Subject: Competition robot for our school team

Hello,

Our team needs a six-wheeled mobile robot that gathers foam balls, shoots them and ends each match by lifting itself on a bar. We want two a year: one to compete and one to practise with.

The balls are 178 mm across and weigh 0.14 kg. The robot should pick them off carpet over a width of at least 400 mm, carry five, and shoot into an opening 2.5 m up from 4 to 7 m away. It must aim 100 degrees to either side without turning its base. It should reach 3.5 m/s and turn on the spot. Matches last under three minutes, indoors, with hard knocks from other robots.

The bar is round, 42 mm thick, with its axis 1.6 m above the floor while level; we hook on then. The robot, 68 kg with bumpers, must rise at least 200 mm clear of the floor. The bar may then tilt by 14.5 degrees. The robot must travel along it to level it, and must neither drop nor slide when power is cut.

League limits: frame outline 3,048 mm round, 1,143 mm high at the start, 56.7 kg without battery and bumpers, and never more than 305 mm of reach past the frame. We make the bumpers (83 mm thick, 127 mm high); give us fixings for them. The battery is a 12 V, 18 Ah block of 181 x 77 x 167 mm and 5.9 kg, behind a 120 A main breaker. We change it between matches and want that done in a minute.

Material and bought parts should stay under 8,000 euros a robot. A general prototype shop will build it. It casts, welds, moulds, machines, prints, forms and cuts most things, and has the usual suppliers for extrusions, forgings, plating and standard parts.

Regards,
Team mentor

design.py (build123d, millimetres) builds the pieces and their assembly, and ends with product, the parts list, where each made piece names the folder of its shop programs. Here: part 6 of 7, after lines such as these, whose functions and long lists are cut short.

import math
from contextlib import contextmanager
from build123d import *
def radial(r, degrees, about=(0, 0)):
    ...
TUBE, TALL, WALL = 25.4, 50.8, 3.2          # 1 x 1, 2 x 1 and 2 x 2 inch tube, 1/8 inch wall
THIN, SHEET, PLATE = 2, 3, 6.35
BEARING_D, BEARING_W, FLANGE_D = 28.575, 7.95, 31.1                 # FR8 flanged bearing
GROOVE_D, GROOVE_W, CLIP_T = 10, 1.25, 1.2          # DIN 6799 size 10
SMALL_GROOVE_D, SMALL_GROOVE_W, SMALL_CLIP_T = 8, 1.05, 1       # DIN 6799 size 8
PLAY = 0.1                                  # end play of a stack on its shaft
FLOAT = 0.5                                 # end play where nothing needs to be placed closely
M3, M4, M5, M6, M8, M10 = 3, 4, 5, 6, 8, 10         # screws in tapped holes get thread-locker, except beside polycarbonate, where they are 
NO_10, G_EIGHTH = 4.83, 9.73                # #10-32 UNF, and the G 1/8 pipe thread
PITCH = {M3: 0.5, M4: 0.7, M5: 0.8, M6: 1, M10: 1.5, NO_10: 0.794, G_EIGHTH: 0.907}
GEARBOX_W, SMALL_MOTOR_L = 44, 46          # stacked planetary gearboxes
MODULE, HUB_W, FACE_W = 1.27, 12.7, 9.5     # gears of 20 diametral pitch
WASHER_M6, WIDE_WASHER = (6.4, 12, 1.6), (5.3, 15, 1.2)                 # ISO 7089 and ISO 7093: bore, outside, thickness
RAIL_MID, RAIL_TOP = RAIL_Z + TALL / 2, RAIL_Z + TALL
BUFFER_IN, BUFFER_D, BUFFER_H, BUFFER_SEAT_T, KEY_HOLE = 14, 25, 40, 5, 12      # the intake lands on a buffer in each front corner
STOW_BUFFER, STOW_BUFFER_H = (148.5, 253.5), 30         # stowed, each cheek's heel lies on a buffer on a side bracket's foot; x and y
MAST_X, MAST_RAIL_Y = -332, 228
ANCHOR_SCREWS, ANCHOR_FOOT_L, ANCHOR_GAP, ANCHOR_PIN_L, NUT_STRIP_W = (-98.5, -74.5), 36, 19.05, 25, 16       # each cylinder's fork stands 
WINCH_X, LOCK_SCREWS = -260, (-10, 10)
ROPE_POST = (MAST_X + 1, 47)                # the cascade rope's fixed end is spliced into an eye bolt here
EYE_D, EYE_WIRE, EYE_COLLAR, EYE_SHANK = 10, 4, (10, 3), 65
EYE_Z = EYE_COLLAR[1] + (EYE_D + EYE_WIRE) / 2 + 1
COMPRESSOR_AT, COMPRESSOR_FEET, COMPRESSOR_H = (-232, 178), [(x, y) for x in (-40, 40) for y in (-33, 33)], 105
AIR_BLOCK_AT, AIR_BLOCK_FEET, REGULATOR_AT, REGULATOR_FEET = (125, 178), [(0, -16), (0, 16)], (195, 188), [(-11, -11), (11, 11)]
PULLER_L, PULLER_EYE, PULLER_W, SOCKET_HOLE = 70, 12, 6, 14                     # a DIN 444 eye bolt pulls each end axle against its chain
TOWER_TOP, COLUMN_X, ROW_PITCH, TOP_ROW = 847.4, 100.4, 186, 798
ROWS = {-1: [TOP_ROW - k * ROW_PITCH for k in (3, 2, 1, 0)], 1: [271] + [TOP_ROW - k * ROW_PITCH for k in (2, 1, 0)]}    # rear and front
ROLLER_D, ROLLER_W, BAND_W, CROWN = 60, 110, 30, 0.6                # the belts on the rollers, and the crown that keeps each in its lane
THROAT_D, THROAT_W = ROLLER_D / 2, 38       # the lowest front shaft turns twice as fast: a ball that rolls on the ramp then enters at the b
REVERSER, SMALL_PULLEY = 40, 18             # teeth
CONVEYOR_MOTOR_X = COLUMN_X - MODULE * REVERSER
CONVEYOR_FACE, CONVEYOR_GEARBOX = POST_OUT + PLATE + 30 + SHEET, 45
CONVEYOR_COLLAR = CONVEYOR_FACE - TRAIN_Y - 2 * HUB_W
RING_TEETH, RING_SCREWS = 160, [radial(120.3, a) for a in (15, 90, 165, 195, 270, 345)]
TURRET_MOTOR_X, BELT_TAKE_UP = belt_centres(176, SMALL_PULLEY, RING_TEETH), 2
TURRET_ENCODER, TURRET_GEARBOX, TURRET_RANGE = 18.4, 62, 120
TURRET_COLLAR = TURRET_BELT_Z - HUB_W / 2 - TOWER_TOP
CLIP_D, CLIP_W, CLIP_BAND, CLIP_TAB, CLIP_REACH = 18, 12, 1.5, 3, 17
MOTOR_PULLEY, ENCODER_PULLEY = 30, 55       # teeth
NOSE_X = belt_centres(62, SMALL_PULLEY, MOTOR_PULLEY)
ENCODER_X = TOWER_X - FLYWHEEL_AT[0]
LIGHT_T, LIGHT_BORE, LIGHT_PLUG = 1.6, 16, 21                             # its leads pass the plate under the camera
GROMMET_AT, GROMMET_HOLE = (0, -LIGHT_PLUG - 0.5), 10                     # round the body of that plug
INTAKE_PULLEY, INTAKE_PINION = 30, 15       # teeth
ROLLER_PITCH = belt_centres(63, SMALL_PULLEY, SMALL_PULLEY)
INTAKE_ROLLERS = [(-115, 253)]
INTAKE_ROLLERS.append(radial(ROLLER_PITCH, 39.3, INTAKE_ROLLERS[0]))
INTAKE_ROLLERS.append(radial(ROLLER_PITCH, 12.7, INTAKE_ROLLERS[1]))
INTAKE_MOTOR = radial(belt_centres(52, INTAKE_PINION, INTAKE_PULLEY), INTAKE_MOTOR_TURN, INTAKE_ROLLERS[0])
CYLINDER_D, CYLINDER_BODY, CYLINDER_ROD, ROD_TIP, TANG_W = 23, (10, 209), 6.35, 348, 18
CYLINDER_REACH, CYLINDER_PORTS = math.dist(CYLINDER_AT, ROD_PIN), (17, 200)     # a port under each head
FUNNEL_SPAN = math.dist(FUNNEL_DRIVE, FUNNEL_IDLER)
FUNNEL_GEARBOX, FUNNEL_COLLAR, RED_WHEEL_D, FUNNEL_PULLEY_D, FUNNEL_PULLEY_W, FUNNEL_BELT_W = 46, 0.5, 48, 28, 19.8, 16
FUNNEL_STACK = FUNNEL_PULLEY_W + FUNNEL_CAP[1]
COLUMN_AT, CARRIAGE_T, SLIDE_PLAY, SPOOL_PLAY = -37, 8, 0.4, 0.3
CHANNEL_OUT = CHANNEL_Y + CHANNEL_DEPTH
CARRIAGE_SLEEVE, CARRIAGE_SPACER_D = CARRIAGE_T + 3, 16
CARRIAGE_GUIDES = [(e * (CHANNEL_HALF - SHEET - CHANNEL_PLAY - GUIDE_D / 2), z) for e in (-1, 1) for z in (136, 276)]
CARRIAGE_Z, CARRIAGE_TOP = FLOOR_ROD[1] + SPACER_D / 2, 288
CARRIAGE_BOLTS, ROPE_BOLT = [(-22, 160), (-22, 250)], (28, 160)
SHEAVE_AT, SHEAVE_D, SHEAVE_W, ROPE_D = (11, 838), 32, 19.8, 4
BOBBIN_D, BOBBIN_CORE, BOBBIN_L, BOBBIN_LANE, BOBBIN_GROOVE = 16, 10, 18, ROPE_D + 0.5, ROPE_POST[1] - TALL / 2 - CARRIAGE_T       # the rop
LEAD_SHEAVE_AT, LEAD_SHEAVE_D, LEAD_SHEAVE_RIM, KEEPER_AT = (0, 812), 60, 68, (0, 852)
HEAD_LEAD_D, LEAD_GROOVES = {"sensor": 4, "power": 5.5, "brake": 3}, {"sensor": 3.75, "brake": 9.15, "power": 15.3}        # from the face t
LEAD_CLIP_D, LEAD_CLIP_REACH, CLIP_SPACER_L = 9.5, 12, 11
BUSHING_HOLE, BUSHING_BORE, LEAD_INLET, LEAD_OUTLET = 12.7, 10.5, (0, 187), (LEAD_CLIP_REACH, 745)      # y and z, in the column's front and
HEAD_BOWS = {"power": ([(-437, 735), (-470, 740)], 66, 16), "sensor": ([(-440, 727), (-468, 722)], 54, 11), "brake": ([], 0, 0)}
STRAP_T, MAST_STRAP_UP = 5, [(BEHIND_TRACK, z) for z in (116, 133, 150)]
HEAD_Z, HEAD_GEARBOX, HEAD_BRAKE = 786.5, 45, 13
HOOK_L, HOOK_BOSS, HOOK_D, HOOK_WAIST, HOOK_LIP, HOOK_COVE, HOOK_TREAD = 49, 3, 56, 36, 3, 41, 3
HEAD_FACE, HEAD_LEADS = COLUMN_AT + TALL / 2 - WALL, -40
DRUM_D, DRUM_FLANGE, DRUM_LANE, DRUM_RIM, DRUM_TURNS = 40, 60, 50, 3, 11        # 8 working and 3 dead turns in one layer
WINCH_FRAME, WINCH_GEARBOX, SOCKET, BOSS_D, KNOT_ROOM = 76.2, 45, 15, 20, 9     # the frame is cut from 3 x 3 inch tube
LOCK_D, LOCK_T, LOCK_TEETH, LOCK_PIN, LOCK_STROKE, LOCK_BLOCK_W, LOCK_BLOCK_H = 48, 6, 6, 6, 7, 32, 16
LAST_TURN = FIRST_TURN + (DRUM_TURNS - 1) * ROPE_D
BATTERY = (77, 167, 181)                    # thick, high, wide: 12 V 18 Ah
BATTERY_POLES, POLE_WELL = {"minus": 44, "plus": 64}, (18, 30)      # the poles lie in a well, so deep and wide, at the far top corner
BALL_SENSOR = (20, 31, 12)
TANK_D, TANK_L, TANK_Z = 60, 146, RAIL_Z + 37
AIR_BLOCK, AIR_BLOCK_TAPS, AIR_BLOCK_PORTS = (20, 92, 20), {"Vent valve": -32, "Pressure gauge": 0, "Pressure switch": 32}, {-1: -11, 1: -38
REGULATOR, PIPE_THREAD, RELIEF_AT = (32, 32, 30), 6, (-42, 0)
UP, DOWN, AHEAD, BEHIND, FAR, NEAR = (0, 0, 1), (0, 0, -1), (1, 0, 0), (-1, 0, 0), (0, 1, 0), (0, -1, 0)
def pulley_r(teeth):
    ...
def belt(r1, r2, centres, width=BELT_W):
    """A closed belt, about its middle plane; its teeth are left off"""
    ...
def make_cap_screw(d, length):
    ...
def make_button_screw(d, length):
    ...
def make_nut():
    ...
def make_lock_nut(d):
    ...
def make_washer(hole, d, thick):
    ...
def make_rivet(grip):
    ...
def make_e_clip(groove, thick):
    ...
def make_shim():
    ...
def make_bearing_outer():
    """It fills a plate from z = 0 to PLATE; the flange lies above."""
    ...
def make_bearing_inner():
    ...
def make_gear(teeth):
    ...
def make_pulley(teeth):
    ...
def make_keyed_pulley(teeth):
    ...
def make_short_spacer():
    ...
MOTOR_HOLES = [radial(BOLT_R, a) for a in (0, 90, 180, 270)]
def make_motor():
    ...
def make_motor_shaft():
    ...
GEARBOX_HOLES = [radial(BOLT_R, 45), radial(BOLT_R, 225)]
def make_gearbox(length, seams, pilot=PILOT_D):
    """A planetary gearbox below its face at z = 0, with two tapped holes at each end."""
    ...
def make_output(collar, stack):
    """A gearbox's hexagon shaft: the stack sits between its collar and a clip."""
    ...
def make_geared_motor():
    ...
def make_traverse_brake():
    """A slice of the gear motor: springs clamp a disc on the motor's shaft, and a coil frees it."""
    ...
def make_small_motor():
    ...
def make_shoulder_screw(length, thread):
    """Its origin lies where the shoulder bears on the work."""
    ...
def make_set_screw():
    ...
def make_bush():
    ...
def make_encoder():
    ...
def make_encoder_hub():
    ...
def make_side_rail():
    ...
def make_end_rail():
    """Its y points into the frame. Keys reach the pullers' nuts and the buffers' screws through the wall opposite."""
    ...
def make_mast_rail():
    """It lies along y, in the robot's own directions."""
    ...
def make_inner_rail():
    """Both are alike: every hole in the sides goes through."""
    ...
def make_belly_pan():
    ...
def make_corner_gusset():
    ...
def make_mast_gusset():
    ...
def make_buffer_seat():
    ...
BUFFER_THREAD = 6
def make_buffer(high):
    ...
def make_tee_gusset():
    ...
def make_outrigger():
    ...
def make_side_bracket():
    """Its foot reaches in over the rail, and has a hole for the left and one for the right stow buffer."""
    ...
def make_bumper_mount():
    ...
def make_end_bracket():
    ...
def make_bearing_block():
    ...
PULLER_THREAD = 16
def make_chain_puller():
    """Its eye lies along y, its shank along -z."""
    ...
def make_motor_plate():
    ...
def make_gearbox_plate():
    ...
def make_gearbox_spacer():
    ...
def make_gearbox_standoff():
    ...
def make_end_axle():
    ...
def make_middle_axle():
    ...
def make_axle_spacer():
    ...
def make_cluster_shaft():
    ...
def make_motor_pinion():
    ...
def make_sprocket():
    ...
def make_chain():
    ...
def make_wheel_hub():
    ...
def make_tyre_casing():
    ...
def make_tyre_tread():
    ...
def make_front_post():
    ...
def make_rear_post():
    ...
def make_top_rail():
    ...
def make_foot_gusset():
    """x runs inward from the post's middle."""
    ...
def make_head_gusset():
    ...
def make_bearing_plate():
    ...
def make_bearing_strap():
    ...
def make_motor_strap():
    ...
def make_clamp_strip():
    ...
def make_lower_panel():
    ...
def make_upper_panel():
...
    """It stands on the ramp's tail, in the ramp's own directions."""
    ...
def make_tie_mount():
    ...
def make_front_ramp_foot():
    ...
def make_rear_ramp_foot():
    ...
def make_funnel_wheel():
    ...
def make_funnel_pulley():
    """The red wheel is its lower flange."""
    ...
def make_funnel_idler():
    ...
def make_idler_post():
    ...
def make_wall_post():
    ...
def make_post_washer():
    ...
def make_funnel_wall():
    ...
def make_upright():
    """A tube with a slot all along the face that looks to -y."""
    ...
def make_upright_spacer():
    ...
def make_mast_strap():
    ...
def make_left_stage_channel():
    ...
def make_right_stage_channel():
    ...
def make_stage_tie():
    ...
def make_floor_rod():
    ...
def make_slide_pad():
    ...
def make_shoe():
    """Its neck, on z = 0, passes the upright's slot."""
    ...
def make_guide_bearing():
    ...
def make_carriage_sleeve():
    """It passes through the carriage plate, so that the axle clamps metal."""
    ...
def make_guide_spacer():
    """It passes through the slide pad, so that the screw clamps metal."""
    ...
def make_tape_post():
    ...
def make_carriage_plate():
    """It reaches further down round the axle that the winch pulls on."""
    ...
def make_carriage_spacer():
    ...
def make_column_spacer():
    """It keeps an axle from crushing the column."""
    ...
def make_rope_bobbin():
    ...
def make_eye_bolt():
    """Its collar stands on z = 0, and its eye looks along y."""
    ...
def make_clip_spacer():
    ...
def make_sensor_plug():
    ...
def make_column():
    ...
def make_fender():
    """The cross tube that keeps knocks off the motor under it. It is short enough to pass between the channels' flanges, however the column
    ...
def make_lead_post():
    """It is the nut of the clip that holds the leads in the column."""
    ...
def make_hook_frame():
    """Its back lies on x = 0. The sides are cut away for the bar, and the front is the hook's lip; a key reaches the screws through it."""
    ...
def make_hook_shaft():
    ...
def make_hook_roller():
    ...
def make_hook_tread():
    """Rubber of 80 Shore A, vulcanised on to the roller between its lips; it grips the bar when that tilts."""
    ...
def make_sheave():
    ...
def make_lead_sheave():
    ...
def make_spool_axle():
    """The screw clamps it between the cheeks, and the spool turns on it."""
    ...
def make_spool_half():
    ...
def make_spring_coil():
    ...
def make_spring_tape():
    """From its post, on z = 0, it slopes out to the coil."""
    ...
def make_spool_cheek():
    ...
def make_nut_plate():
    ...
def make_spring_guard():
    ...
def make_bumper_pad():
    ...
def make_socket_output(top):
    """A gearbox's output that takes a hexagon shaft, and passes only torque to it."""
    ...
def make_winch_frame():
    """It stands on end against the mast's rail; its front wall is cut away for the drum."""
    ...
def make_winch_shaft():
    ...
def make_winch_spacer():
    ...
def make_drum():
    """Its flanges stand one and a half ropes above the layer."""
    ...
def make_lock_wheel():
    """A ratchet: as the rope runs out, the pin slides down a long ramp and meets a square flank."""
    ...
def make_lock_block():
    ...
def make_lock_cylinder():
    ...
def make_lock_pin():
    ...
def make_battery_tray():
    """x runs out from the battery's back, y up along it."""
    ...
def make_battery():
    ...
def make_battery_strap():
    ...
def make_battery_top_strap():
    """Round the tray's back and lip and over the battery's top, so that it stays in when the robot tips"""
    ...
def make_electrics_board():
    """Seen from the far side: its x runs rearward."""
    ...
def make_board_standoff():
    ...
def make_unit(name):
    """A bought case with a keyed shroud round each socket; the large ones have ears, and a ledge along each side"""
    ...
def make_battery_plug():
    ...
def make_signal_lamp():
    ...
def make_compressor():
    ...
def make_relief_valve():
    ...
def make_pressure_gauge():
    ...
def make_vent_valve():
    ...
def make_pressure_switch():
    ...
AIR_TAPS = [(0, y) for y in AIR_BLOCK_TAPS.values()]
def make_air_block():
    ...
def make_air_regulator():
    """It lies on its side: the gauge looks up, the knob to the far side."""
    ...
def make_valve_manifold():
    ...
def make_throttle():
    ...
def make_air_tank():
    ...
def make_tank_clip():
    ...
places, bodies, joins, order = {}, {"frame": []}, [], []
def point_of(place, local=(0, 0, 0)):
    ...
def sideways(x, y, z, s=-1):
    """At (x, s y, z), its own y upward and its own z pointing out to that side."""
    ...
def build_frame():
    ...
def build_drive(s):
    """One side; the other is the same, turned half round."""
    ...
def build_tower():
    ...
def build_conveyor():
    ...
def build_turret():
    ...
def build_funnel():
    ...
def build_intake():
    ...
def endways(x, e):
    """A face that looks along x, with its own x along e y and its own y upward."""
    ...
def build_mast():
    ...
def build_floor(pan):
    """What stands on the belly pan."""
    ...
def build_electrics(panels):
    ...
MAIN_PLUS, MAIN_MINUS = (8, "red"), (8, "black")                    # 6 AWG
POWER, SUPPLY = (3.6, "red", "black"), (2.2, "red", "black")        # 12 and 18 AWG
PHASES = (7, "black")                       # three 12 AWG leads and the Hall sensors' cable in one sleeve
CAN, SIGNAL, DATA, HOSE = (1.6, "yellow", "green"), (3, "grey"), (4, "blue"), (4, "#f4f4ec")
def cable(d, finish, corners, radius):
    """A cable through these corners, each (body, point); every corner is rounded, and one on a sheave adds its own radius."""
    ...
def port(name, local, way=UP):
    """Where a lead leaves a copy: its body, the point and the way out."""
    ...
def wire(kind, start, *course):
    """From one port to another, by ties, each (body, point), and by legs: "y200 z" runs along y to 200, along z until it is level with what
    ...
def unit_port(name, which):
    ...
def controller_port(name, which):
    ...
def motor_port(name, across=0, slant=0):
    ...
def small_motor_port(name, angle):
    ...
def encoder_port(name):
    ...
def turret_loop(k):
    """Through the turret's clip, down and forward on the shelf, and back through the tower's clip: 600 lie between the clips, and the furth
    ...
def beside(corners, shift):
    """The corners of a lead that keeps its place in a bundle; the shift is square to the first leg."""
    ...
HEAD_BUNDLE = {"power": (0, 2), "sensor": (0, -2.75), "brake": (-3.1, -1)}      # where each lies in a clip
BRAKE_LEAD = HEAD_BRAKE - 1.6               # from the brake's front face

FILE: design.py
def mast_run(lead):
    """In a bow behind the traverse motor and into the column, down to the carriage, over the sheave, and down to the clip on the mast's rail.
    Its length is the same at every height. The leads are of fine-stranded silicone wire, and are clipped 15 slacker than the rope, so that they never bear the column."""
    (u, v), (bow, out, home), r = HEAD_BUNDLE[lead], HEAD_BOWS[lead], LEAD_SHEAVE_D / 2
    rail, column, carriage = (Vector(point_of(place, (0, 0, LEAD_CLIP_D / 2 + CLIP_BAND))) for place in places["Lead clip"])
    between_bolts, sweep = MAST_X + COLUMN_AT + 3, 100
    middle = [((MAST_X + HEAD_FACE - HEAD_GEARBOX - BRAKE_LEAD, *LEAD_OUTLET), 0), ((column.X, *LEAD_OUTLET), 0), (column - (0, 0, 40), sweep), ((between_bolts, 0, CARRIAGE_TOP + 20), sweep),
              ((between_bolts, *LEAD_INLET), 0), ((carriage.X - 10, *LEAD_INLET), 0), ((carriage.X, carriage.Y, LEAD_INLET[1]), 0), (carriage + (0, 0, CLIP_W), 2 * sweep)]
    inside = beside([Vector(p) for p, _ in middle], Vector(0, u, v))
    groove = SHEET + PLAY - CHANNEL_OUT + LEAD_GROOVES[lead]
    over = [radial(r / math.cos(math.radians(22.5)), 22.5 + 45 * k, LEAD_SHEAVE_AT) for k in range(4)]
    return [*[("second stage", (x, y, z)) for y, points in ((out, bow), (home, bow[::-1])) for x, z in points],
            *[("second stage", p, radius) for p, (_, radius) in zip(inside, middle)],
            *[("mast", (MAST_X + x, groove, z), r - 3) for x, z in over],
            ("frame", (rail.X + u, groove, rail.Z + v)), ("frame", rail + (u, CLIP_W, v))]


def splice(body, place, r):
    """A rope's eye round something of radius r that lies along the place's z. Gives its throat, from which the rope runs on along the place's y."""
    r, half = r + ROPE_D / 2, 18
    throat = point_of(place, (0, r / math.sin(math.radians(half)), 0))
    heel = [point_of(place, (e * r * math.tan(math.radians(45 + half / 2)), -r, 0)) for e in (-1, 1)]
    cable(ROPE_D, "white fabric", [(body, p) for p in (throat, *heel, throat)], r - 0.2)
    return body, throat


def build_harness():
    battery = {pole: port("Battery-1", (u, BATTERY[1] - POLE_WELL[0] / 2, 14 - BATTERY[2] / 2), DOWN) for pole, u in BATTERY_POLES.items()}
    wire(MAIN_PLUS, battery["plus"], "y155 z165 x-90 z235 y230 x z", unit_port("Battery plug", "battery plus"))
    wire(MAIN_MINUS, battery["minus"], "y140 z155 x-90 y x", unit_port("Battery plug", "battery minus"))
    wire(MAIN_PLUS, unit_port("Battery plug", "plus"), "y243 z185 x-45 z x", unit_port("Main breaker", "battery"))
    wire(MAIN_PLUS, unit_port("Main breaker", "panel"), "y260 z280 x z", unit_port("Distribution panel", "plus"))
    wire(MAIN_MINUS, unit_port("Battery plug", "minus"), "x-35 z y280 x-120 y", unit_port("Distribution panel", "minus"))

    # each motor: its branch of the panel, the way from there to its controller, its leads, and their way to the controller
    intake_loop = [("intake", (270, -238.5, 178)), ("frame", (314, -238.5, 119)), ("frame", (314, -205, 69))]
    motors = {"right drive rear": (8, "x-110 z165 x-80 y160 z120 y x", motor_port("Motor-2"), "y"),
              "right drive front": (0, "z175 y155 z130 x-75 y x", motor_port("Motor-1"), "y"),
              "left drive rear": (9, "y205 z155 y x", motor_port("Motor-3"), "y"),
              "left drive front": (1, "x75 z155 y x", motor_port("Motor-4"), "y"),
              "intake": (2, "x85 z155 y132 x140 z95 x232 z122 y z", motor_port("Motor-7"), *intake_loop),
              "right funnel": (3, "y230 z200 x285 z140 y-90 z110 x y", small_motor_port("Funnel motor-1", 135), "y-145 x255 y-205 x z"),
              "left funnel": (4, "x60 z270 x105 z122 x y", small_motor_port("Funnel motor-2", 135), "y130 z y205 x365 y"),
              "winch": (10, "x-120 z110 x y", motor_port("Winch motor-1")),
              "turret": (5, "x70 z290 x", small_motor_port("Turret motor-1", 270), "z600 y220 x z"),
              "conveyor": (6, "y205 z370 x z", motor_port("Conveyor motor-1"), "z495 y160 z y220 x-30 y"),
              "right flywheel": (7, "x", motor_port("Motor-5"), ("turret", (117, 135, 890)), *turret_loop(3), "y205 z565 x y"),
              "left flywheel": (15, "z485 x", motor_port("Motor-6", slant=41), ("turret", (104, 148, 898)), *turret_loop(4), "y215 z570 x y"),
              "traverse": (11, "z310 x-140 z100 y130 x-245 z140 y z110 x", motor_port("Traverse motor-1", 4), *mast_run("power"), ("frame", (-368.7, 46, 107)), "y112 z148 x-225 y73")}
    for name, (branch, way, *leads) in motors.items():
        wire(POWER, unit_port("Distribution panel", branch), way, controller_port(name, "supply"))
        wire((HEAD_LEAD_D["power"], "#d9d4cc") if name == "traverse" else PHASES, *leads, controller_port(name, "motor"))
    hall, run, plug = (HEAD_LEAD_D["sensor"], "#3c3c38"), mast_run("sensor"), len(HEAD_BOWS["sensor"][0])
    wire(hall, motor_port("Traverse motor-1", -4), *run[:plug], port("Sensor plug-1", (0, 1, 0), FAR))
    wire(hall, port("Sensor plug-1", (0, -1, 0), NEAR), *run[plug:], ("frame", (-368.7, 46, 99)), "y119 z154 x-235 y z116 x", controller_port("traverse", "sensor"))
    brake = port("Traverse brake-1", (LEAD_OUTLET[0] + HEAD_BUNDLE["brake"][0], -GEARBOX_W / 2, -BRAKE_LEAD), NEAR)
    wire((HEAD_LEAD_D["brake"], "black"), brake, *mast_run("brake"), ("frame", (-368.7, 46, 102.7)), "y116 z184 x-285 y216 x z", unit_port("Pneumatic module", "brake"))
    wire(SIGNAL, port("Limit switch-5", (4, 0, 5), AHEAD), "x-280 y125 z162 x-240 y-150 z125 x y", controller_port("winch", "sensor"))

    # one CAN line from the main controller through every node; the panel ends it
    nodes = [(unit_port("Pneumatic module", "CAN in"), unit_port("Pneumatic module", "CAN out"))]
    chain = ("left flywheel", "right flywheel", "conveyor", "turret", "left funnel", "right funnel", "intake", "right drive front", "right drive rear", "winch", "traverse", "left drive rear", "left drive front")
    nodes += [(controller_port(name, "CAN in"), controller_port(name, "CAN out")) for name in chain]
    nodes += [(unit_port("Gyro", "CAN in"), unit_port("Gyro", "CAN out"))]
    ends = [unit_port("Main controller", "CAN"), *[end for node in nodes for end in node], unit_port("Distribution panel", "CAN")]
    ways = ("y200 x65 z260 x y", "z435 x55 y160 x y", "y195 x", "z x35 y205 x", "", "y197 z120 x y", "z130 x230 y z", "z105 y x",
            "z125 y-130 z100 x z120 y", "", "y", "z115 x-222 y-60 z x", "z112 y131 x y", "", "z110 y130 x135 y85 z x", "z85 x45 y90 z60 x-75 z115 y x")
    for start, way, end in zip(ends[::2], ways, ends[1::2]):
        wire(CAN, start, way, end)

    wire(SUPPLY, unit_port("Distribution panel", "controller"), "z x", unit_port("Main controller", "supply"))
    wire(SUPPLY, unit_port("Distribution panel", "regulator"), "y215 x30 z340 y z", unit_port("Regulator module", "supply"))
    wire(SUPPLY, unit_port("Distribution panel", "pneumatics"), "z x", unit_port("Pneumatic module", "supply"))
    wire(SUPPLY, unit_port("Distribution panel", 12), "x-95 y235 z130 y80 z60 x80 z95 y z", unit_port("Gyro", "supply"))
    wire(SUPPLY, unit_port("Regulator module", "radio"), "x35 y198 z556 x-22 z645 y143 z748 x y", unit_port("Radio", "supply"))
    wire(SUPPLY, unit_port("Main controller", "lamp"), "x0 z y", port("Signal lamp-1", (0, -15, 7), NEAR))
    wire(SUPPLY, unit_port("Pneumatic module", "compressor"), "x30 z60 x", port("Compressor-1", (80, 0, 30), AHEAD))
    wire(SUPPLY, unit_port("Pneumatic module", "pressure"), "y z150 x", port("Pressure switch-1", (0, 0, 30)))
    wire(SUPPLY, port("Light board-1", (0, -LIGHT_PLUG, 0), DOWN), *[("turret", p) for p in ((123, 12, 904), (121, 12, 955), (120, 172, 955))], *turret_loop(0), "y198 z550 x-45 z x125 y", unit_port("Regulator module", "light"))
    wire(DATA, unit_port("Main controller", "radio"), "x-32 z640 y146 z742 y z", unit_port("Radio", "data"))
    wire(DATA, port("Camera-1", (0, 0, -14), DOWN), *[("turret", p) for p in ((142, 0, 962), (112, 0, 962), (112, 160, 956))], *turret_loop(1), "y225 z x", unit_port("Main controller", "USB"))
    for coil, way in (("intake coil", "x15 z y220 x"), ("lock coil", "z255 x20 z y225 x")):
        wire(SUPPLY, unit_port("Pneumatic module", coil), way, unit_port("Valve manifold", coil))
    round_the_hood = [(8, -145, 875), (-85, -145, 875), (-130, -122, 875), (-149, -100, 875), (-149, 100, 884), (-130, 122, 884), (-70, 122, 884), (-70, 155, 888)]
    # by the main controller's input; an encoder's second channel takes the next one
    sensors = {0: (encoder_port("Encoder-1"), "x-70 y210 z290 x z"), 2: (encoder_port("Encoder-2"), "x-65 z415 x-155 z"),
               4: (port("Ball sensor-1", (0, -BALL_SENSOR[1] / 2, 6), NEAR), "z145 y131 x-100 y165 z270 x y215 z"),
               5: (port("Ball sensor-2", (0, -BALL_SENSOR[1] / 2, 6), NEAR), "y150 z650 y200 x z"),
               6: (encoder_port("Encoder-3"), *[("turret", p) for p in round_the_hood], *turret_loop(2), "y z"),
               8: (port("Limit switch-3", (4, 0, 5), AHEAD), "y135 x-200 y210 z x"), 9: (port("Limit switch-4", (4, 0, 5), AHEAD), "z195 y130 x-205 y215 z x")}
    for k, leads in sensors.items():
        wire(SIGNAL, *leads, unit_port("Main controller", k))
    # the turret's sensors share one plug in its controller's data port
    body, socket, way = controller_port("turret", "sensor")
    sensors = [(port("Turret encoder-1", (-GEARBOX_W / 2 - 6, 9, -9), FAR), "y131 x52 z745 x-48 y140 z648 y z540 x119 z x"),
               (port("Limit switch-2", (4, 0, 5), AHEAD), "x50 z826 y131 z750 x-42 y141 z644 y192 z542 x121 z x"),
               (port("Limit switch-1", (4, 0, 5), AHEAD), "x-100 y148 z700 x-138 z640 y195 z544 x123 z x")]
    for k, leads in enumerate(sensors, -1):
        wire(SIGNAL, *leads, (body, socket + Vector(1, 0, 1) * 0.73 * SIGNAL[0] * k, way))

    # air: compressor, the block with gauge, switch and vent, both tanks in a row, the regulator, the valves, and from there to both sides of each piston and to the lock
    tanks = [port(f"Air tank-{n}", (0, 0, e * TANK_L / 2), (0, 0, e)) for n, e in ((1, -1), (1, 1), (2, 1), (2, -1))]
    stored = {e: port("Air block-1", (e * AIR_BLOCK[0] / 2, y, AIR_BLOCK[2] / 2), (e, 0, 0)) for e, y in AIR_BLOCK_PORTS.items()}
    regulator = {e: port("Air regulator-1", (e * REGULATOR[0] / 2, 0, REGULATOR[2] / 2), (e, 0, 0)) for e in (-1, 1)}
    wire(HOSE, port("Compressor-1", (3, AIR_BLOCK_PORTS[-1], 101.5), AHEAD), "x-125 z", stored[-1])
    wire(HOSE, stored[1], "x190 z x", tanks[0])
    wire(HOSE, tanks[1], "", tanks[2])
    wire(HOSE, tanks[3], "x285 z125 y z", regulator[1])
    wire(HOSE, regulator[-1], "z200 y236 x z", unit_port("Valve manifold", "inlet"))
    ways = {(-1, 0): "z245 x-80 z110 y-200 z x", (-1, 1): "y230 z245 x-85 z210 y195 z125 y-190 z x15 y", (1, 0): "y220 z x", (1, 1): "y228 z x15 y"}
    for (s, k), way in ways.items():
        wire(HOSE, unit_port("Valve manifold", (s, k)), way, port(f"Cylinder barrel-{1 if s < 0 else 2}", (0, -CYLINDER_D / 2, CYLINDER_PORTS[k]), NEAR))
    wire(HOSE, unit_port("Valve manifold", "lock"), "x-165 z160 y150 z95 x z", port("Lock cylinder-1", (0, 8.5, 10), FAR))

    # ropes: the winch hauls the column down; the second rope lifts the column by as much as the first stage rises
    # the turns on the drum, and the knot there, are left off
    (x, z), r = CARRIAGE_GUIDES[2], SHEAVE_D / 2
    hauled = splice("second stage", sideways(MAST_X + x, LAST_TURN, z, 1) * Rot(0, 0, 180), CARRIAGE_SPACER_D / 2)
    cable(ROPE_D, "white fabric", [("winch", (WINCH_X - (DRUM_D + ROPE_D) / 2, LAST_TURN, RAIL_MID)), hauled], r)
    fixed = splice("frame", endways(ROPE_POST[0], 1) * Pos(ROPE_POST[1], RAIL_TOP + EYE_Z + (EYE_D + EYE_WIRE) / 2), EYE_WIRE / 2 + FLOAT)
    sheave = [("mast", (MAST_X + SHEAVE_AT[0] + e * r, ROPE_POST[1], SHEAVE_AT[1] + r)) for e in (-1, 1)]
    lifted = splice("second stage", sideways(MAST_X + ROPE_BOLT[0], ROPE_POST[1], ROPE_BOLT[1], 1), BOBBIN_CORE / 2)
    cable(ROPE_D, "white fabric", [fixed, *sheave, lifted], r - 0.5)


WHITE = "white paint"


def tapped(points, d, z0, z1):
    """The tapped holes of a bought unit."""
    return [{"male": False, "d": d, "pitch": PITCH[d], "from": [*p, z0], "to": [*p, z1]} for p in points]


def stud(d, length, plain=0):
    """The thread on the end of a bought part."""
    return [{"male": True, "d": d, "pitch": PITCH[d], "from": [0, 0, -plain], "to": [0, 0, -length]}]


def placed(piece, shape):
    return [place * shape for place in places[piece]]


if __name__ == "__main__":
    pan = build_frame()
    wheels = build_drive(-1) + build_drive(1)
    build_floor(pan)
    build_funnel()
    panels = build_tower()
    build_conveyor()
    build_electrics(panels)
    build_turret()
    build_intake()
    build_mast()
    build_harness()
    hook = point_of(places["Hook roller"][0], (0, 0, HOOK_L / 2))

    assembly = Compound(children=[
        *placed("Belly pan", make_belly_pan()),  # Belly pan
        *placed("Mast rail", make_mast_rail()),  # Mast rail
        *placed("Upright", make_upright()),  # Upright
        *placed("Mast strap", make_mast_strap()),  # Mast strap
        *placed("Steel rivet long", make_rivet(STRAP_T + WALL)),  # Steel rivet long
        *placed("Winch frame", make_winch_frame()),  # Winch frame
        *placed("End rail", make_end_rail()),  # End rail
        *placed("Inner rail", make_inner_rail()),  # Inner rail
        *placed("Winch gearbox", make_gearbox(WINCH_GEARBOX, (16, 29), BEARING_D - 0.15)),  # Winch gearbox
        *placed("Winch output", make_socket_output(2.5)),  # Winch output
        *placed("Winch motor", make_geared_motor()),  # Winch motor
        *placed("Cap screw M5x35", make_cap_screw(M5, 35)),  # Cap screw M5x35
        *placed("Winch shaft", make_winch_shaft()),  # Winch shaft
        *placed("Winch spacer", make_winch_spacer()),  # Winch spacer
        *placed("Drum", make_drum()),  # Drum
        *placed("E-clip", make_e_clip(GROOVE_D, CLIP_T)),  # E-clip
        *placed("Shim", make_shim()),  # Shim
        *placed("Lock wheel", make_lock_wheel()),  # Lock wheel
        *placed("Bearing outer ring", make_bearing_outer()),  # Bearing outer ring
        *placed("Bearing inner ring", make_bearing_inner()),  # Bearing inner ring
        *placed("Side rail", make_side_rail()),  # Side rail
        *placed("Skin rivet", make_rivet(THIN + WALL)),  # Skin rivet
        *placed("Steel skin rivet", make_rivet(THIN + WALL)),  # Steel skin rivet
        *placed("Rivet short", make_rivet(SHEET + WALL)),  # Rivet short
        *placed("Lock block", make_lock_block()),  # Lock block
        *placed("Cap screw M5x65", make_cap_screw(M5, 65)),  # Cap screw M5x65
        *placed("Lock cylinder", make_lock_cylinder()),  # Lock cylinder
        *placed("Lock pin", make_lock_pin()),  # Lock pin
        *placed("Corner gusset", make_corner_gusset()),  # Corner gusset
        *placed("Mast gusset", make_mast_gusset()),  # Mast gusset
        *placed("Buffer seat", make_buffer_seat()),  # Buffer seat
        *placed("Buffer", make_buffer(BUFFER_H)),  # Buffer
        *placed("Button screw M6x16", make_button_screw(M6, 16)),  # Button screw M6x16
        *placed("Stow buffer", make_buffer(STOW_BUFFER_H)),  # Stow buffer
        *placed("Button screw M6x8", make_button_screw(M6, 8)),  # Button screw M6x8
        *placed("Steel rivet short", make_rivet(SHEET + WALL)),  # Steel rivet short
        *placed("Tee gusset", make_tee_gusset()),  # Tee gusset
        *placed("End bracket", make_end_bracket()),  # End bracket
        *placed("Bumper mount", make_bumper_mount()),  # Bumper mount
        *placed("Outrigger", make_outrigger()),  # Outrigger
        *placed("Side bracket", make_side_bracket()),  # Side bracket
        *placed("Bearing block", make_bearing_block()),  # Bearing block
        *placed("Chain puller", make_chain_puller()),  # Chain puller
        *placed("Cap screw M5x45", make_cap_screw(M5, 45)),  # Cap screw M5x45
        *placed("Cap screw M5x55", make_cap_screw(M5, 55)),  # Cap screw M5x55
        *placed("Lock nut M5", make_lock_nut(M5)),  # Lock nut M5
        *placed("Sprocket", make_sprocket()),  # Sprocket
        *placed("End axle", make_end_axle()),  # End axle
        *placed("Cap screw M5x70", make_cap_screw(M5, 70)),  # Cap screw M5x70
        *placed("Gearbox standoff", make_gearbox_standoff()),  # Gearbox standoff
        *placed("Middle axle", make_middle_axle()),  # Middle axle
        *placed("Axle spacer", make_axle_spacer()),  # Axle spacer
        *placed("Chain", make_chain()),  # Chain
        *placed("Motor plate", make_motor_plate()),  # Motor plate
        *placed("Motor", make_motor()),  # Motor
        *placed("Motor shaft", make_motor_shaft()),  # Motor shaft
        *placed("Motor pinion", make_motor_pinion()),  # Motor pinion
        *placed("Motor screw", make_button_screw(NO_10, 12.7)),  # Motor screw
        *placed("Button screw M5x12", make_button_screw(M5, 12)),  # Button screw M5x12
        *placed("Cluster shaft", make_cluster_shaft()),  # Cluster shaft
        *placed("Gear 52T", make_gear(52)),  # Gear 52T
        *placed("Gear 18T", make_gear(18)),  # Gear 18T
        *placed("Gear 50T", make_gear(50)),  # Gear 50T
        *placed("Gearbox spacer", make_gearbox_spacer()),  # Gearbox spacer
        *placed("Gearbox plate", make_gearbox_plate()),  # Gearbox plate
        *placed("Cap screw M5x40", make_cap_screw(M5, 40)),  # Cap screw M5x40
        *placed("Encoder", make_encoder()),  # Encoder
        *placed("Encoder hub", make_encoder_hub()),  # Encoder hub
        *placed("Button screw M4x8", make_button_screw(M4, 8)),  # Button screw M4x8
        *placed("Wheel hub", make_wheel_hub()),  # Wheel hub
        *placed("Tyre casing", make_tyre_casing()),  # Tyre casing

        *placed("Tyre tread", make_tyre_tread()),  # Tyre tread
        *placed("Air tank", make_air_tank()),  # Air tank
        *placed("Tank clip", make_tank_clip()),  # Tank clip
        *placed("Compressor", make_compressor()),  # Compressor
        *placed("Relief valve", make_relief_valve()),  # Relief valve
        *placed("Air block", make_air_block()),  # Air block
        *placed("Vent valve", make_vent_valve()),  # Vent valve
        *placed("Pressure gauge", make_pressure_gauge()),  # Pressure gauge
        *placed("Pressure switch", make_pressure_switch()),  # Pressure switch
        *placed("Air regulator", make_air_regulator()),  # Air regulator
        *placed("Motor controller", make_unit("Motor controller")),  # Motor controller
        *placed("Gyro", make_unit("Gyro")),  # Gyro
        *placed("Battery tray", make_battery_tray()),  # Battery tray
        *placed("Battery", make_battery()),  # Battery
        *placed("Battery strap", make_battery_strap()),  # Battery strap
        *placed("Battery top strap", make_battery_top_strap()),  # Battery top strap
        *placed("Ramp", make_ramp()),  # Ramp
        *placed("Rear ramp foot", make_rear_ramp_foot()),  # Rear ramp foot
        *placed("Front ramp foot", make_front_ramp_foot()),  # Front ramp foot
        *placed("Rivet thin", make_rivet(2 * SHEET)),  # Rivet thin
        *placed("Tie mount", make_tie_mount()),  # Tie mount
        *placed("Scoop", make_scoop()),  # Scoop
        *placed("Tapping screw", make_tapping_screw()),  # Tapping screw
        *placed("Funnel gearbox", make_gearbox(FUNNEL_GEARBOX, (15, 28))),  # Funnel gearbox
        *placed("Funnel output", make_output(FUNNEL_COLLAR, HUB_W + FUNNEL_STACK)),  # Funnel output
        *placed("Funnel motor", make_small_motor()),  # Funnel motor
        *placed("Funnel wheel", make_funnel_wheel()),  # Funnel wheel
        *placed("Funnel pulley", make_funnel_pulley()),  # Funnel pulley
        *placed("Idler post", make_idler_post()),  # Idler post
        *placed("Button screw M6x12", make_button_screw(M6, 12)),  # Button screw M6x12
        *placed("Funnel idler", make_funnel_idler()),  # Funnel idler
        *placed("Long shoulder screw", make_shoulder_screw(20, 11)),  # Long shoulder screw
        *placed("Funnel belt", belt(FUNNEL_PULLEY_D / 2, FUNNEL_PULLEY_D / 2, FUNNEL_SPAN, FUNNEL_BELT_W)),  # Funnel belt
        *placed("Post washer", make_post_washer()),  # Post washer
        *placed("Wall post", make_wall_post()),  # Wall post
        *placed("Button screw M5x20", make_button_screw(M5, 20)),  # Button screw M5x20
        *placed("Funnel wall", make_funnel_wall()),  # Funnel wall
        *placed("Button screw M4x12", make_button_screw(M4, 12)),  # Button screw M4x12
        *placed("Top rail", make_top_rail()),  # Top rail
        *placed("Rear post", make_rear_post()),  # Rear post
        *placed("Head gusset", make_head_gusset()),  # Head gusset
        *placed("Front post", make_front_post()),  # Front post
        *placed("Foot gusset", make_foot_gusset()),  # Foot gusset
        *placed("Button screw M5x60", make_button_screw(M5, 60)),  # Button screw M5x60
        *placed("Nut M5", make_nut()),  # Nut M5
        *placed("Lower panel", make_lower_panel()),  # Lower panel
        *placed("Upper panel", make_upper_panel()),  # Upper panel
        *placed("Far lower panel", make_far_lower_panel()),  # Far lower panel
        *placed("Far upper panel", make_far_upper_panel()),  # Far upper panel
        *placed("Cable shelf", make_cable_shelf()),  # Cable shelf
        *placed("Cable clip", make_cable_clip(CLIP_D, CLIP_REACH, M4)),  # Cable clip
        *placed("Bearing strap", make_bearing_strap()),  # Bearing strap
        *placed("Motor strap", make_motor_strap()),  # Motor strap
        *placed("Bearing plate", make_bearing_plate()),  # Bearing plate
        *placed("Clamp strip", make_clamp_strip()),  # Clamp strip
        *placed("Button screw M3x12", make_button_screw(M3, 12)),  # Button screw M3x12
        *placed("Conveyor roller", make_conveyor_roller()),  # Conveyor roller
        *placed("Roller spacer", make_roller_spacer()),  # Roller spacer
        *placed("Conveyor shaft", make_conveyor_shaft()),  # Conveyor shaft
        *placed("Driven shaft", make_driven_shaft()),  # Driven shaft
        *placed("Throat pulley", make_throat_pulley()),  # Throat pulley
        *placed("Throat wheel", make_throat_wheel()),  # Throat wheel
        *placed("Conveyor belt", belt(ROLLER_D / 2, ROLLER_D / 2, ROW_PITCH, BAND_W)),  # Conveyor belt
        *placed("Short conveyor belt", belt(THROAT_D / 2, ROLLER_D / 2, ROWS[1][1] - ROWS[1][0], BAND_W)),  # Short conveyor belt
        *placed("Gear 40T", make_gear(40)),  # Gear 40T
        *placed("Short spacer", make_short_spacer()),  # Short spacer
        *placed("Pulley 18T", make_pulley(SMALL_PULLEY)),  # Pulley 18T
        *placed("Motor spacer", make_motor_spacer()),  # Motor spacer
        *placed("Conveyor motor plate", make_conveyor_motor_plate()),  # Conveyor motor plate
        *placed("Conveyor gearbox", make_gearbox(CONVEYOR_GEARBOX, (16, 29))),  # Conveyor gearbox
        *placed("Conveyor output", make_output(CONVEYOR_COLLAR, 2 * HUB_W)),  # Conveyor output
        *placed("Conveyor motor", make_geared_motor()),  # Conveyor motor
        *placed("Conveyor drive belt", belt(pulley_r(SMALL_PULLEY), pulley_r(SMALL_PULLEY), COLUMN_X + CONVEYOR_MOTOR_X)),  # Conveyor drive belt
        *placed("Rear panel", make_rear_panel()),  # Rear panel
        *placed("Front panel", make_front_panel()),  # Front panel
        *placed("Ball sensor", make_unit("Ball sensor")),  # Ball sensor
        *placed("Radio", make_unit("Radio")),  # Radio
        *placed("Board standoff", make_board_standoff()),  # Board standoff
        *placed("Electrics board", make_electrics_board()),  # Electrics board
        *placed("Distribution panel", make_unit("Distribution panel")),  # Distribution panel
        *placed("Button screw M4x16", make_button_screw(M4, 16)),  # Button screw M4x16
        *placed("Main controller", make_unit("Main controller")),  # Main controller
        *placed("Main breaker", make_unit("Main breaker")),  # Main breaker
        *placed("Battery plug", make_battery_plug()),  # Battery plug
        *placed("Button screw M4x30", make_button_screw(M4, 30)),  # Button screw M4x30
        *placed("Lock nut M4", make_lock_nut(M4)),  # Lock nut M4
        *placed("Regulator module", make_unit("Regulator module")),  # Regulator module
        *placed("Pneumatic module", make_unit("Pneumatic module")),  # Pneumatic module
        *placed("Throttle", make_throttle()),  # Throttle
        *placed("Valve manifold", make_valve_manifold()),  # Valve manifold
        *placed("Signal lamp", make_signal_lamp()),  # Signal lamp
        *placed("Deck", make_deck()),  # Deck
        *placed("Stop block", make_stop_block()),  # Stop block
        *placed("Fixed ring", make_fixed_ring()),  # Fixed ring
        *placed("Slewing inner ring", make_slewing_inner_ring()),  # Slewing inner ring
        *placed("Slewing outer ring", make_slewing_outer_ring()),  # Slewing outer ring
        *placed("Turret encoder", make_turret_encoder()),  # Turret encoder
        *placed("Turret output", make_output(TURRET_COLLAR, HUB_W)),  # Turret output
        *placed("Turret gearbox", make_gearbox(TURRET_GEARBOX, (16.5, 29, 41.5), None)),  # Turret gearbox
        *placed("Turret motor", make_small_motor()),  # Turret motor
        *placed("Turret pinion", make_turret_pinion()),  # Turret pinion
        *placed("Limit switch", make_limit_switch()),  # Limit switch
        *placed("Turret pulley", make_turret_pulley()),  # Turret pulley
        *placed("Turret plate", make_turret_plate()),  # Turret plate
        *placed("Clip arm", make_clip_arm()),  # Clip arm
        *placed("Throat guide", make_throat_guide()),  # Throat guide
        *placed("Magnet", make_magnet()),  # Magnet
        *placed("Turret belt", belt(pulley_r(RING_TEETH), pulley_r(SMALL_PULLEY), TURRET_MOTOR_X)),  # Turret belt
        *placed("Shooter cheek", make_shooter_cheek()),  # Shooter cheek
        *placed("Motor pulley", make_motor_pulley()),  # Motor pulley
        *placed("Angle bracket", make_angle_bracket()),  # Angle bracket
        *placed("Button screw M5x10", make_button_screw(M5, 10)),  # Button screw M5x10
        *placed("Hood standoff", make_hood_standoff()),  # Hood standoff
        *placed("Hood liner", make_hood_liner()),  # Hood liner
        *placed("Button screw M5x16", make_button_screw(M5, 16)),  # Button screw M5x16
        *placed("Flywheel", make_flywheel()),  # Flywheel
        *placed("Flywheel core", make_flywheel_core()),  # Flywheel core
        *placed("Flywheel spacer", make_flywheel_spacer()),  # Flywheel spacer
        *placed("Flywheel shaft", make_flywheel_shaft()),  # Flywheel shaft
        *placed("Camera plate", make_camera_plate()),  # Camera plate
        *placed("Grommet", make_grommet(GROMMET_HOLE, 8.2, SHEET)),  # Grommet
        *placed("Camera", make_camera()),  # Camera
        *placed("Board spacer", make_board_spacer()),  # Board spacer
        *placed("Light board", make_light_board()),  # Light board
        *placed("Cap screw M3x10", make_cap_screw(M3, 10)),  # Cap screw M3x10
        *placed("Button screw M5x8", make_button_screw(M5, 8)),  # Button screw M5x8
        *placed("Flywheel belt", belt(pulley_r(SMALL_PULLEY), pulley_r(MOTOR_PULLEY), NOSE_X)),  # Flywheel belt
        *placed("Encoder shaft", make_encoder_shaft()),  # Encoder shaft
        *placed("Encoder pulley", make_encoder_pulley()),  # Encoder pulley
        *placed("Encoder belt", belt(pulley_r(ENCODER_PULLEY), pulley_r(MOTOR_PULLEY), NOSE_X - ENCODER_X)),  # Encoder belt
        *placed("Bracket spacer", make_bracket_spacer()),  # Bracket spacer
        *placed("Encoder bracket", make_encoder_bracket()),  # Encoder bracket
        *placed("Right pivot bracket", make_right_pivot_bracket()),  # Right pivot bracket
        *placed("Left pivot bracket", make_left_pivot_bracket()),  # Left pivot bracket
        *placed("Nut strip", make_nut_strip()),  # Nut strip
        *placed("Anchor foot", make_anchor_foot()),  # Anchor foot
        *placed("Cap screw M5x16", make_cap_screw(M5, 16)),  # Cap screw M5x16
        *placed("Cylinder bracket", make_cylinder_bracket()),  # Cylinder bracket
        *placed("Anchor spacer", make_anchor_spacer()),  # Anchor spacer
        *placed("Anchor pin", make_shoulder_screw(ANCHOR_PIN_L, 11)),  # Anchor pin
        *placed("Washer M6", make_washer(*WASHER_M6)),  # Washer M6
        *placed("Intake cheek", make_intake_cheek()),  # Intake cheek
        *placed("Tie rod", make_tie_rod()),  # Tie rod
        *placed("Tie tube", make_tie_tube()),  # Tie tube
        *placed("Small E-clip", make_e_clip(SMALL_GROOVE_D, SMALL_CLIP_T)),  # Small E-clip
        *placed("Roller tube", make_roller_tube()),  # Roller tube
        *placed("Roller sleeve", make_roller_sleeve()),  # Roller sleeve
        *placed("Roller plug", make_roller_plug()),  # Roller plug
        *placed("Intake drive shaft", make_intake_drive_shaft()),  # Intake drive shaft
        *placed("Intake shaft", make_intake_shaft()),  # Intake shaft
        *placed("Grip wheel", make_grip_wheel()),  # Grip wheel
        *placed("Roller belt", belt(pulley_r(SMALL_PULLEY), pulley_r(SMALL_PULLEY), ROLLER_PITCH)),  # Roller belt
        *placed("Bush", make_bush()),  # Bush
        *placed("Button screw M5x25", make_button_screw(M5, 25)),  # Button screw M5x25
        *placed("Intake pinion", make_keyed_pulley(INTAKE_PINION)),  # Intake pinion
        *placed("Intake pulley", make_intake_pulley()),  # Intake pulley
        *placed("Intake belt", belt(pulley_r(INTAKE_PINION), pulley_r(INTAKE_PULLEY), math.dist(INTAKE_MOTOR, INTAKE_ROLLERS[0]))),  # Intake belt
        *placed("Short shoulder screw", make_shoulder_screw(8, 11)),  # Short shoulder screw
        *placed("Lock nut M6", make_lock_nut(M6)),  # Lock nut M6
        *placed("Cylinder barrel", make_cylinder_barrel()),  # Cylinder barrel
        *placed("Cylinder rod", make_cylinder_rod()),  # Cylinder rod
        *placed("Rod block", make_rod_block()),  # Rod block
        *placed("Set screw", make_set_screw()),  # Set screw
        *placed("Rod pin", make_shoulder_screw(8, 9)),  # Rod pin
        *placed("Bumper pad", make_bumper_pad()),  # Bumper pad
        *placed("Eye bolt", make_eye_bolt()),  # Eye bolt
        *placed("Lead clip", make_cable_clip(LEAD_CLIP_D, LEAD_CLIP_REACH, M5)),  # Lead clip
        *placed("Sensor plug", make_sensor_plug()),  # Sensor plug
        *placed("Right stage channel", make_right_stage_channel()),  # Right stage channel
        *placed("Slide pad", make_slide_pad()),  # Slide pad
        *placed("Shoe", make_shoe()),  # Shoe
        *placed("Guide spacer", make_guide_spacer()),  # Guide spacer
        *placed("Guide bearing", make_guide_bearing()),  # Guide bearing
        *placed("Button screw M8x30", make_button_screw(M8, 30)),  # Button screw M8x30
        *placed("Lock nut M8", make_lock_nut(M8)),  # Lock nut M8
        *placed("Tape post", make_tape_post()),  # Tape post
        *placed("Spring tape", make_spring_tape()),  # Spring tape
        *placed("Button screw M5x30", make_button_screw(M5, 30)),  # Button screw M5x30
        *placed("Floor rod", make_floor_rod()),  # Floor rod
        *placed("Column", make_column()),  # Column
        *placed("Lead bushing", make_grommet(BUSHING_HOLE, BUSHING_BORE, WALL)),  # Lead bushing
        *placed("Clip spacer", make_clip_spacer()),  # Clip spacer
        *placed("Lead post", make_lead_post()),  # Lead post
        *placed("Fender", make_fender()),  # Fender
        *placed("Hook frame", make_hook_frame()),  # Hook frame
        *placed("Traverse gearbox", make_gearbox(HEAD_GEARBOX, (16, 29), None)),  # Traverse gearbox
        *placed("Traverse output", make_socket_output(-FLOAT)),  # Traverse output
        *placed("Traverse motor", make_geared_motor()),  # Traverse motor
        *placed("Traverse brake", make_traverse_brake()),  # Traverse brake
        *placed("Cap screw M5x12", make_cap_screw(M5, 12)),  # Cap screw M5x12
        *placed("Hook roller", make_hook_roller()),  # Hook roller
        *placed("Hook tread", make_hook_tread()),  # Hook tread
        *placed("Hook shaft", make_hook_shaft()),  # Hook shaft
        *placed("Carriage plate", make_carriage_plate()),  # Carriage plate
        *placed("Carriage spacer", make_carriage_spacer()),  # Carriage spacer
        *placed("Column spacer", make_column_spacer()),  # Column spacer
        *placed("Carriage sleeve", make_carriage_sleeve()),  # Carriage sleeve
        *placed("Cap screw M8x100", make_cap_screw(M8, 100)),  # Cap screw M8x100
        *placed("Cap screw M5x80", make_cap_screw(M5, 80)),  # Cap screw M5x80
        *placed("Wide washer", make_washer(*WIDE_WASHER)),  # Wide washer
        *placed("Rope bobbin", make_rope_bobbin()),  # Rope bobbin
        *placed("Button screw M5x35", make_button_screw(M5, 35)),  # Button screw M5x35
        *placed("Left stage channel", make_left_stage_channel()),  # Left stage channel
        *placed("Sheave", make_sheave()),  # Sheave
        *placed("Lead sheave", make_lead_sheave()),  # Lead sheave
        *placed("Stage tie", make_stage_tie()),  # Stage tie
        *placed("Spool cheek", make_spool_cheek()),  # Spool cheek
        *placed("Button screw M3x5", make_button_screw(M3, 5)),  # Button screw M3x5
        *placed("Spring coil", make_spring_coil()),  # Spring coil
        *placed("Spool half", make_spool_half()),  # Spool half
        *placed("Spool axle", make_spool_axle()),  # Spool axle
        *placed("Upright spacer", make_upright_spacer()),  # Upright spacer
        *placed("Nut plate", make_nut_plate()),  # Nut plate
        *placed("Cap screw M5x60", make_cap_screw(M5, 60)),  # Cap screw M5x60
        *placed("Spring guard", make_spring_guard()),  # Spring guard
    ])

    product = {
        "name": "Six-wheel ball-shooting competition robot",
        "yearly": 2,        # a team builds one to compete and one to practise
        "pieces": {
            "Belly pan": {"folder": "belly_pan", "material": "aluminium 5052-H32", "finish": WHITE},
            "Mast rail": {"folder": "mast_rail", "material": "aluminium 6061-T6", "finish": WHITE},
            "Upright": {"folder": "upright", "material": "aluminium 6061-T6", "finish": WHITE},
            "Mast strap": {"folder": "mast_strap", "material": "aluminium 6061-T6", "finish": WHITE},
            "Steel rivet long": {"bought": "RIVET 4.8x8.2", "material": "steel", "finish": "zinc steel"},
            "Winch frame": {"folder": "winch_frame", "material": "aluminium 6061-T6", "finish": WHITE},
            "End rail": {"folder": "end_rail", "material": "aluminium 6061-T6", "finish": WHITE},
            "Inner rail": {"folder": "inner_rail", "material": "aluminium 6061-T6", "finish": WHITE},
            "Winch gearbox": {"bought": "planetary gear motor 20:1 with hex socket, brushless 12 V 400 W", "material": "aluminium", "finish": WHITE, "grams": 330, "threads": tapped(GEARBOX_HOLES, M5, 0, -12)},
            "Winch output": {"bought": "planetary gear motor 20:1 with hex socket, brushless 12 V 400 W", "material": "steel", "finish": "steel"},
            "Winch motor": {"bought": "planetary gear motor 20:1 with hex socket, brushless 12 V 400 W", "material": "aluminium", "finish": "#353532 paint", "grams": 425},
            "Cap screw M5x35": {"bought": "ISO4762 M5x35", "finish": "blackened steel"},
            "Winch shaft": {"folder": "winch_shaft", "material": "aluminium 7075-T6", "finish": "aluminium"},
            "Winch spacer": {"folder": "winch_spacer", "material": "PETG", "finish": "white plastic"},
            "Drum": {"folder": "drum", "material": "aluminium 6061-T6", "finish": "aluminium"},
            "E-clip": {"bought": "DIN6799 10", "finish": "blackened steel"},
            "Shim": {"bought": "shims DIN 988 15 x 21, 1 to 2 thick in all", "material": "steel", "finish": "steel"},
            "Lock wheel": {"folder": "lock_wheel", "material": "stainless steel 304", "finish": "stainless steel"},
            "Bearing outer ring": {"bought": "flanged ball bearing FR8ZZ, 12.7 hex bore x 28.575 x 7.95", "material": "steel", "finish": "#4a4a46 paint", "grams": 17},
            "Bearing inner ring": {"bought": "flanged ball bearing FR8ZZ, 12.7 hex bore x 28.575 x 7.95", "material": "steel", "finish": "#4a4a46 paint", "grams": 7},
            "Side rail": {"folder": "side_rail", "material": "aluminium 6061-T6", "finish": WHITE},
            "Skin rivet": {"bought": "RIVET 4.8x5.2", "material": "aluminium", "finish": "aluminium"},
            "Steel skin rivet": {"bought": "RIVET 4.8x5.2", "material": "steel", "finish": "zinc steel"},
            "Rivet short": {"bought": "RIVET 4.8x6.2", "material": "aluminium", "finish": "aluminium"},
            "Lock block": {"folder": "lock_block", "material": "aluminium 6061-T6", "finish": WHITE},
            "Cap screw M5x65": {"bought": "ISO4762 M5x65", "finish": "blackened steel"},
            "Lock cylinder": {"bought": "air cylinder with a guided, hardened 6 mm locking pin, spring to extend, 12 mm bore x 7 stroke, M10 nose, 10 bar", "material": "aluminium", "finish": "#262626 paint", "grams": 35, "threads": stud(M10, LOCK_BLOCK_H - 1)},
            "Lock pin": {"bought": "air cylinder with a guided, hardened 6 mm locking pin, spring to extend, 12 mm bore x 7 stroke, M10 nose, 10 bar", "material": "hardened steel", "finish": "steel"},
            "Corner gusset": {"folder": "corner_gusset", "material": "aluminium 5052-H32", "finish": WHITE},
            "Mast gusset": {"folder": "mast_gusset", "material": "aluminium 5052-H32", "finish": WHITE},
            "Buffer seat": {"folder": "buffer_seat", "material": "aluminium 6061-T6", "finish": "aluminium"},
            "Buffer": {"bought": "rubber buffer 25 x 40, 55 Shore A, with an M6 nut bonded in", "material": "rubber", "finish": "black rubber", "threads": tapped([(0, 0)], M6, 0, BUFFER_THREAD)},
            "Button screw M6x16": {"bought": "ISO7380 M6x16", "finish": "blackened steel"},
            "Stow buffer": {"bought": "rubber buffer 25 x 30, 55 Shore A, with an M6 nut bonded in", "material": "rubber", "finish": "black rubber", "threads": tapped([(0, 0)], M6, 0, BUFFER_THREAD)},
            "Button screw M6x8": {"bought": "ISO7380 M6x8", "finish": "blackened steel"},
            "Steel rivet short": {"bought": "RIVET 4.8x6.2", "material": "steel", "finish": "zinc steel"},
            "Tee gusset": {"folder": "tee_gusset", "material": "aluminium 5052-H32", "finish": WHITE},
            "End bracket": {"folder": "end_bracket", "material": "aluminium 5052-H32", "finish": WHITE},
            "Bumper mount": {"folder": "bumper_mount", "material": "aluminium 5052-H32", "finish": WHITE},
            "Outrigger": {"folder": "outrigger", "material": "aluminium 6061-T6", "finish": WHITE},
            "Side bracket": {"folder": "side_bracket", "material": "aluminium 5052-H32", "finish": WHITE},
            "Bearing block": {"folder": "bearing_block", "material": "aluminium 6061-T6", "finish": WHITE},
            "Chain puller": {"bought": "eye bolt DIN 444 B M5 x 70, 8.8", "material": "steel", "finish": "zinc steel", "threads": stud(M5, PULLER_L, PULLER_L - PULLER_THREAD)},
            "Cap screw M5x45": {"bought": "ISO4762 M5x45", "finish": "blackened steel"},
            "Cap screw M5x55": {"bought": "ISO4762 M5x55", "finish": "blackened steel"},
            "Lock nut M5": {"bought": "ISO7040 M5"},
            "Sprocket": {"bought": "double sprocket ANSI 25, 17 teeth, 12.7 hex bore", "material": "aluminium 7075-T6", "finish": "aluminium", "grams": 22},
            "End axle": {"folder": "end_axle", "material": "aluminium 7075-T6", "finish": "aluminium"},
            "Cap screw M5x70": {"bought": "ISO4762 M5x70", "finish": "blackened steel"},
            "Gearbox standoff": {"folder": "gearbox_standoff", "material": "aluminium 6061-T6", "finish": "aluminium"},
            "Middle axle": {"folder": "middle_axle", "material": "aluminium 7075-T6", "finish": "aluminium"},
            "Axle spacer": {"folder": "axle_spacer", "material": "PETG", "finish": "white plastic"},
            "Chain": {"bought": "roller chain ANSI 25H, 106 links", "material": "steel", "finish": "blackened steel", "grams": 105},
            "Motor plate": {"folder": "motor_plate", "material": "aluminium 6061-T6", "finish": WHITE},
            "Motor": {"bought": "brushless motor NEO, 12 V 400 W, 5676 rpm, 2.6 N m stall, with Hall encoder", "finish": "#353532 paint", "material": "aluminium", "grams": 400, "threads": tapped(MOTOR_HOLES, NO_10, 0, -10)},
            "Motor shaft": {"bought": "brushless motor NEO, 12 V 400 W, 5676 rpm, 2.6 N m stall, with Hall encoder", "finish": "steel", "material": "steel", "grams": 28},
            "Motor pinion": {"bought": "motor pinion 14 teeth, 20 DP, 8 mm keyed bore", "material": "steel", "finish": "blackened steel", "grams": 19},
            "Motor screw": {"bought": "button head screw #10-32 UNF x 1/2 inch", "material": "steel", "finish": "blackened steel", "threads": stud(NO_10, 12.7)},
            "Button screw M5x12": {"bought": "ISO7380 M5x12", "finish": "blackened steel"},
            "Cluster shaft": {"folder": "cluster_shaft", "material": "aluminium 7075-T6", "finish": "aluminium"},
            "Gear 52T": {"bought": "spur gear 52 teeth, 20 DP, 12.7 hex bore, hardened steel", "material": "hardened steel", "finish": "blackened steel", "grams": 135},
            "Gear 18T": {"bought": "spur gear 18 teeth, 20 DP, 12.7 hex bore, hardened steel", "material": "hardened steel", "finish": "blackened steel", "grams": 26},
            "Gear 50T": {"bought": "spur gear 50 teeth, 20 DP, 12.7 hex bore, hard anodised", "material": "aluminium 7075-T6", "finish": "dark grey paint", "grams": 60},
            "Gearbox spacer": {"folder": "gearbox_spacer", "material": "aluminium 6061-T6", "finish": "aluminium"},
            "Gearbox plate": {"folder": "gearbox_plate", "material": "aluminium 6061-T6", "finish": WHITE},
            "Cap screw M5x40": {"bought": "ISO4762 M5x40", "finish": "blackened steel"},
            "Encoder": {"bought": "through-bore encoder, 2048 counts, 5 V, 12.7 hex", "finish": "white plastic", "material": "ABS", "grams": 18},
            "Encoder hub": {"bought": "through-bore encoder, 2048 counts, 5 V, 12.7 hex", "finish": "black plastic", "material": "ABS", "grams": 4},
            "Button screw M4x8": {"bought": "ISO7380 M4x8", "finish": "blackened steel"},
            "Wheel hub": {"bought": "pneumatic wheel 155 x 38, nylon hub, 12.7 hex bore", "material": "PA6-GF30", "finish": "#797973 plastic", "grams": 160},
            "Tyre casing": {"bought": "pneumatic wheel 155 x 38, nylon hub, 12.7 hex bore", "material": "rubber", "finish": "#f4f4ec rubber", "grams": 130},
            "Tyre tread": {"bought": "pneumatic wheel 155 x 38, nylon hub, 12.7 hex bore", "material": "rubber", "finish": "black rubber", "grams": 160},
            "Air tank": {"bought": "air tank 0.3 l, 8.6 bar, push-in ports", "material": "PP", "finish": "white plastic", "grams": 200},
            "Tank clip": {"bought": "tank clip 60 mm", "material": "PA6", "finish": "black plastic", "threads": tapped([(0, 0)], M4, 0, 7)},
            "Compressor": {"bought": "air compressor 12 V 120 W, 8 bar", "material": "aluminium", "finish": "#262626 paint", "grams": 1100, "threads": tapped(COMPRESSOR_FEET, M4, 0, 6) + tapped([RELIEF_AT], G_EIGHTH, COMPRESSOR_H, COMPRESSOR_H - PIPE_THREAD)},
            "Relief valve": {"bought": "relief valve 8.6 bar, G 1/8", "material": "brass", "finish": "brass", "grams": 18, "threads": stud(G_EIGHTH, PIPE_THREAD)},
            "Air block": {"bought": "air distributor block, three G 1/8 outlets, push-in ports, 10 bar", "material": "aluminium", "finish": "aluminium", "grams": 70, "threads": tapped(AIR_BLOCK_FEET, M4, 0, 8) + tapped(AIR_TAPS, G_EIGHTH, AIR_BLOCK[2], AIR_BLOCK[2] - PIPE_THREAD)},
            "Vent valve": {"bought": "vent valve with wing handle, G 1/8, 10 bar", "material": "brass", "finish": "brass", "grams": 28, "threads": stud(G_EIGHTH, PIPE_THREAD)},
            "Pressure gauge": {"bought": "pressure gauge 40 mm, 0 to 10 bar, G 1/8 at the back", "material": "ABS", "finish": "white plastic", "grams": 40, "threads": stud(G_EIGHTH, PIPE_THREAD)},
            "Pressure switch": {"bought": "pressure switch, on at 6.5 and off at 8 bar, G 1/8", "material": "brass", "finish": "black plastic", "grams": 45, "threads": stud(G_EIGHTH, PIPE_THREAD)},
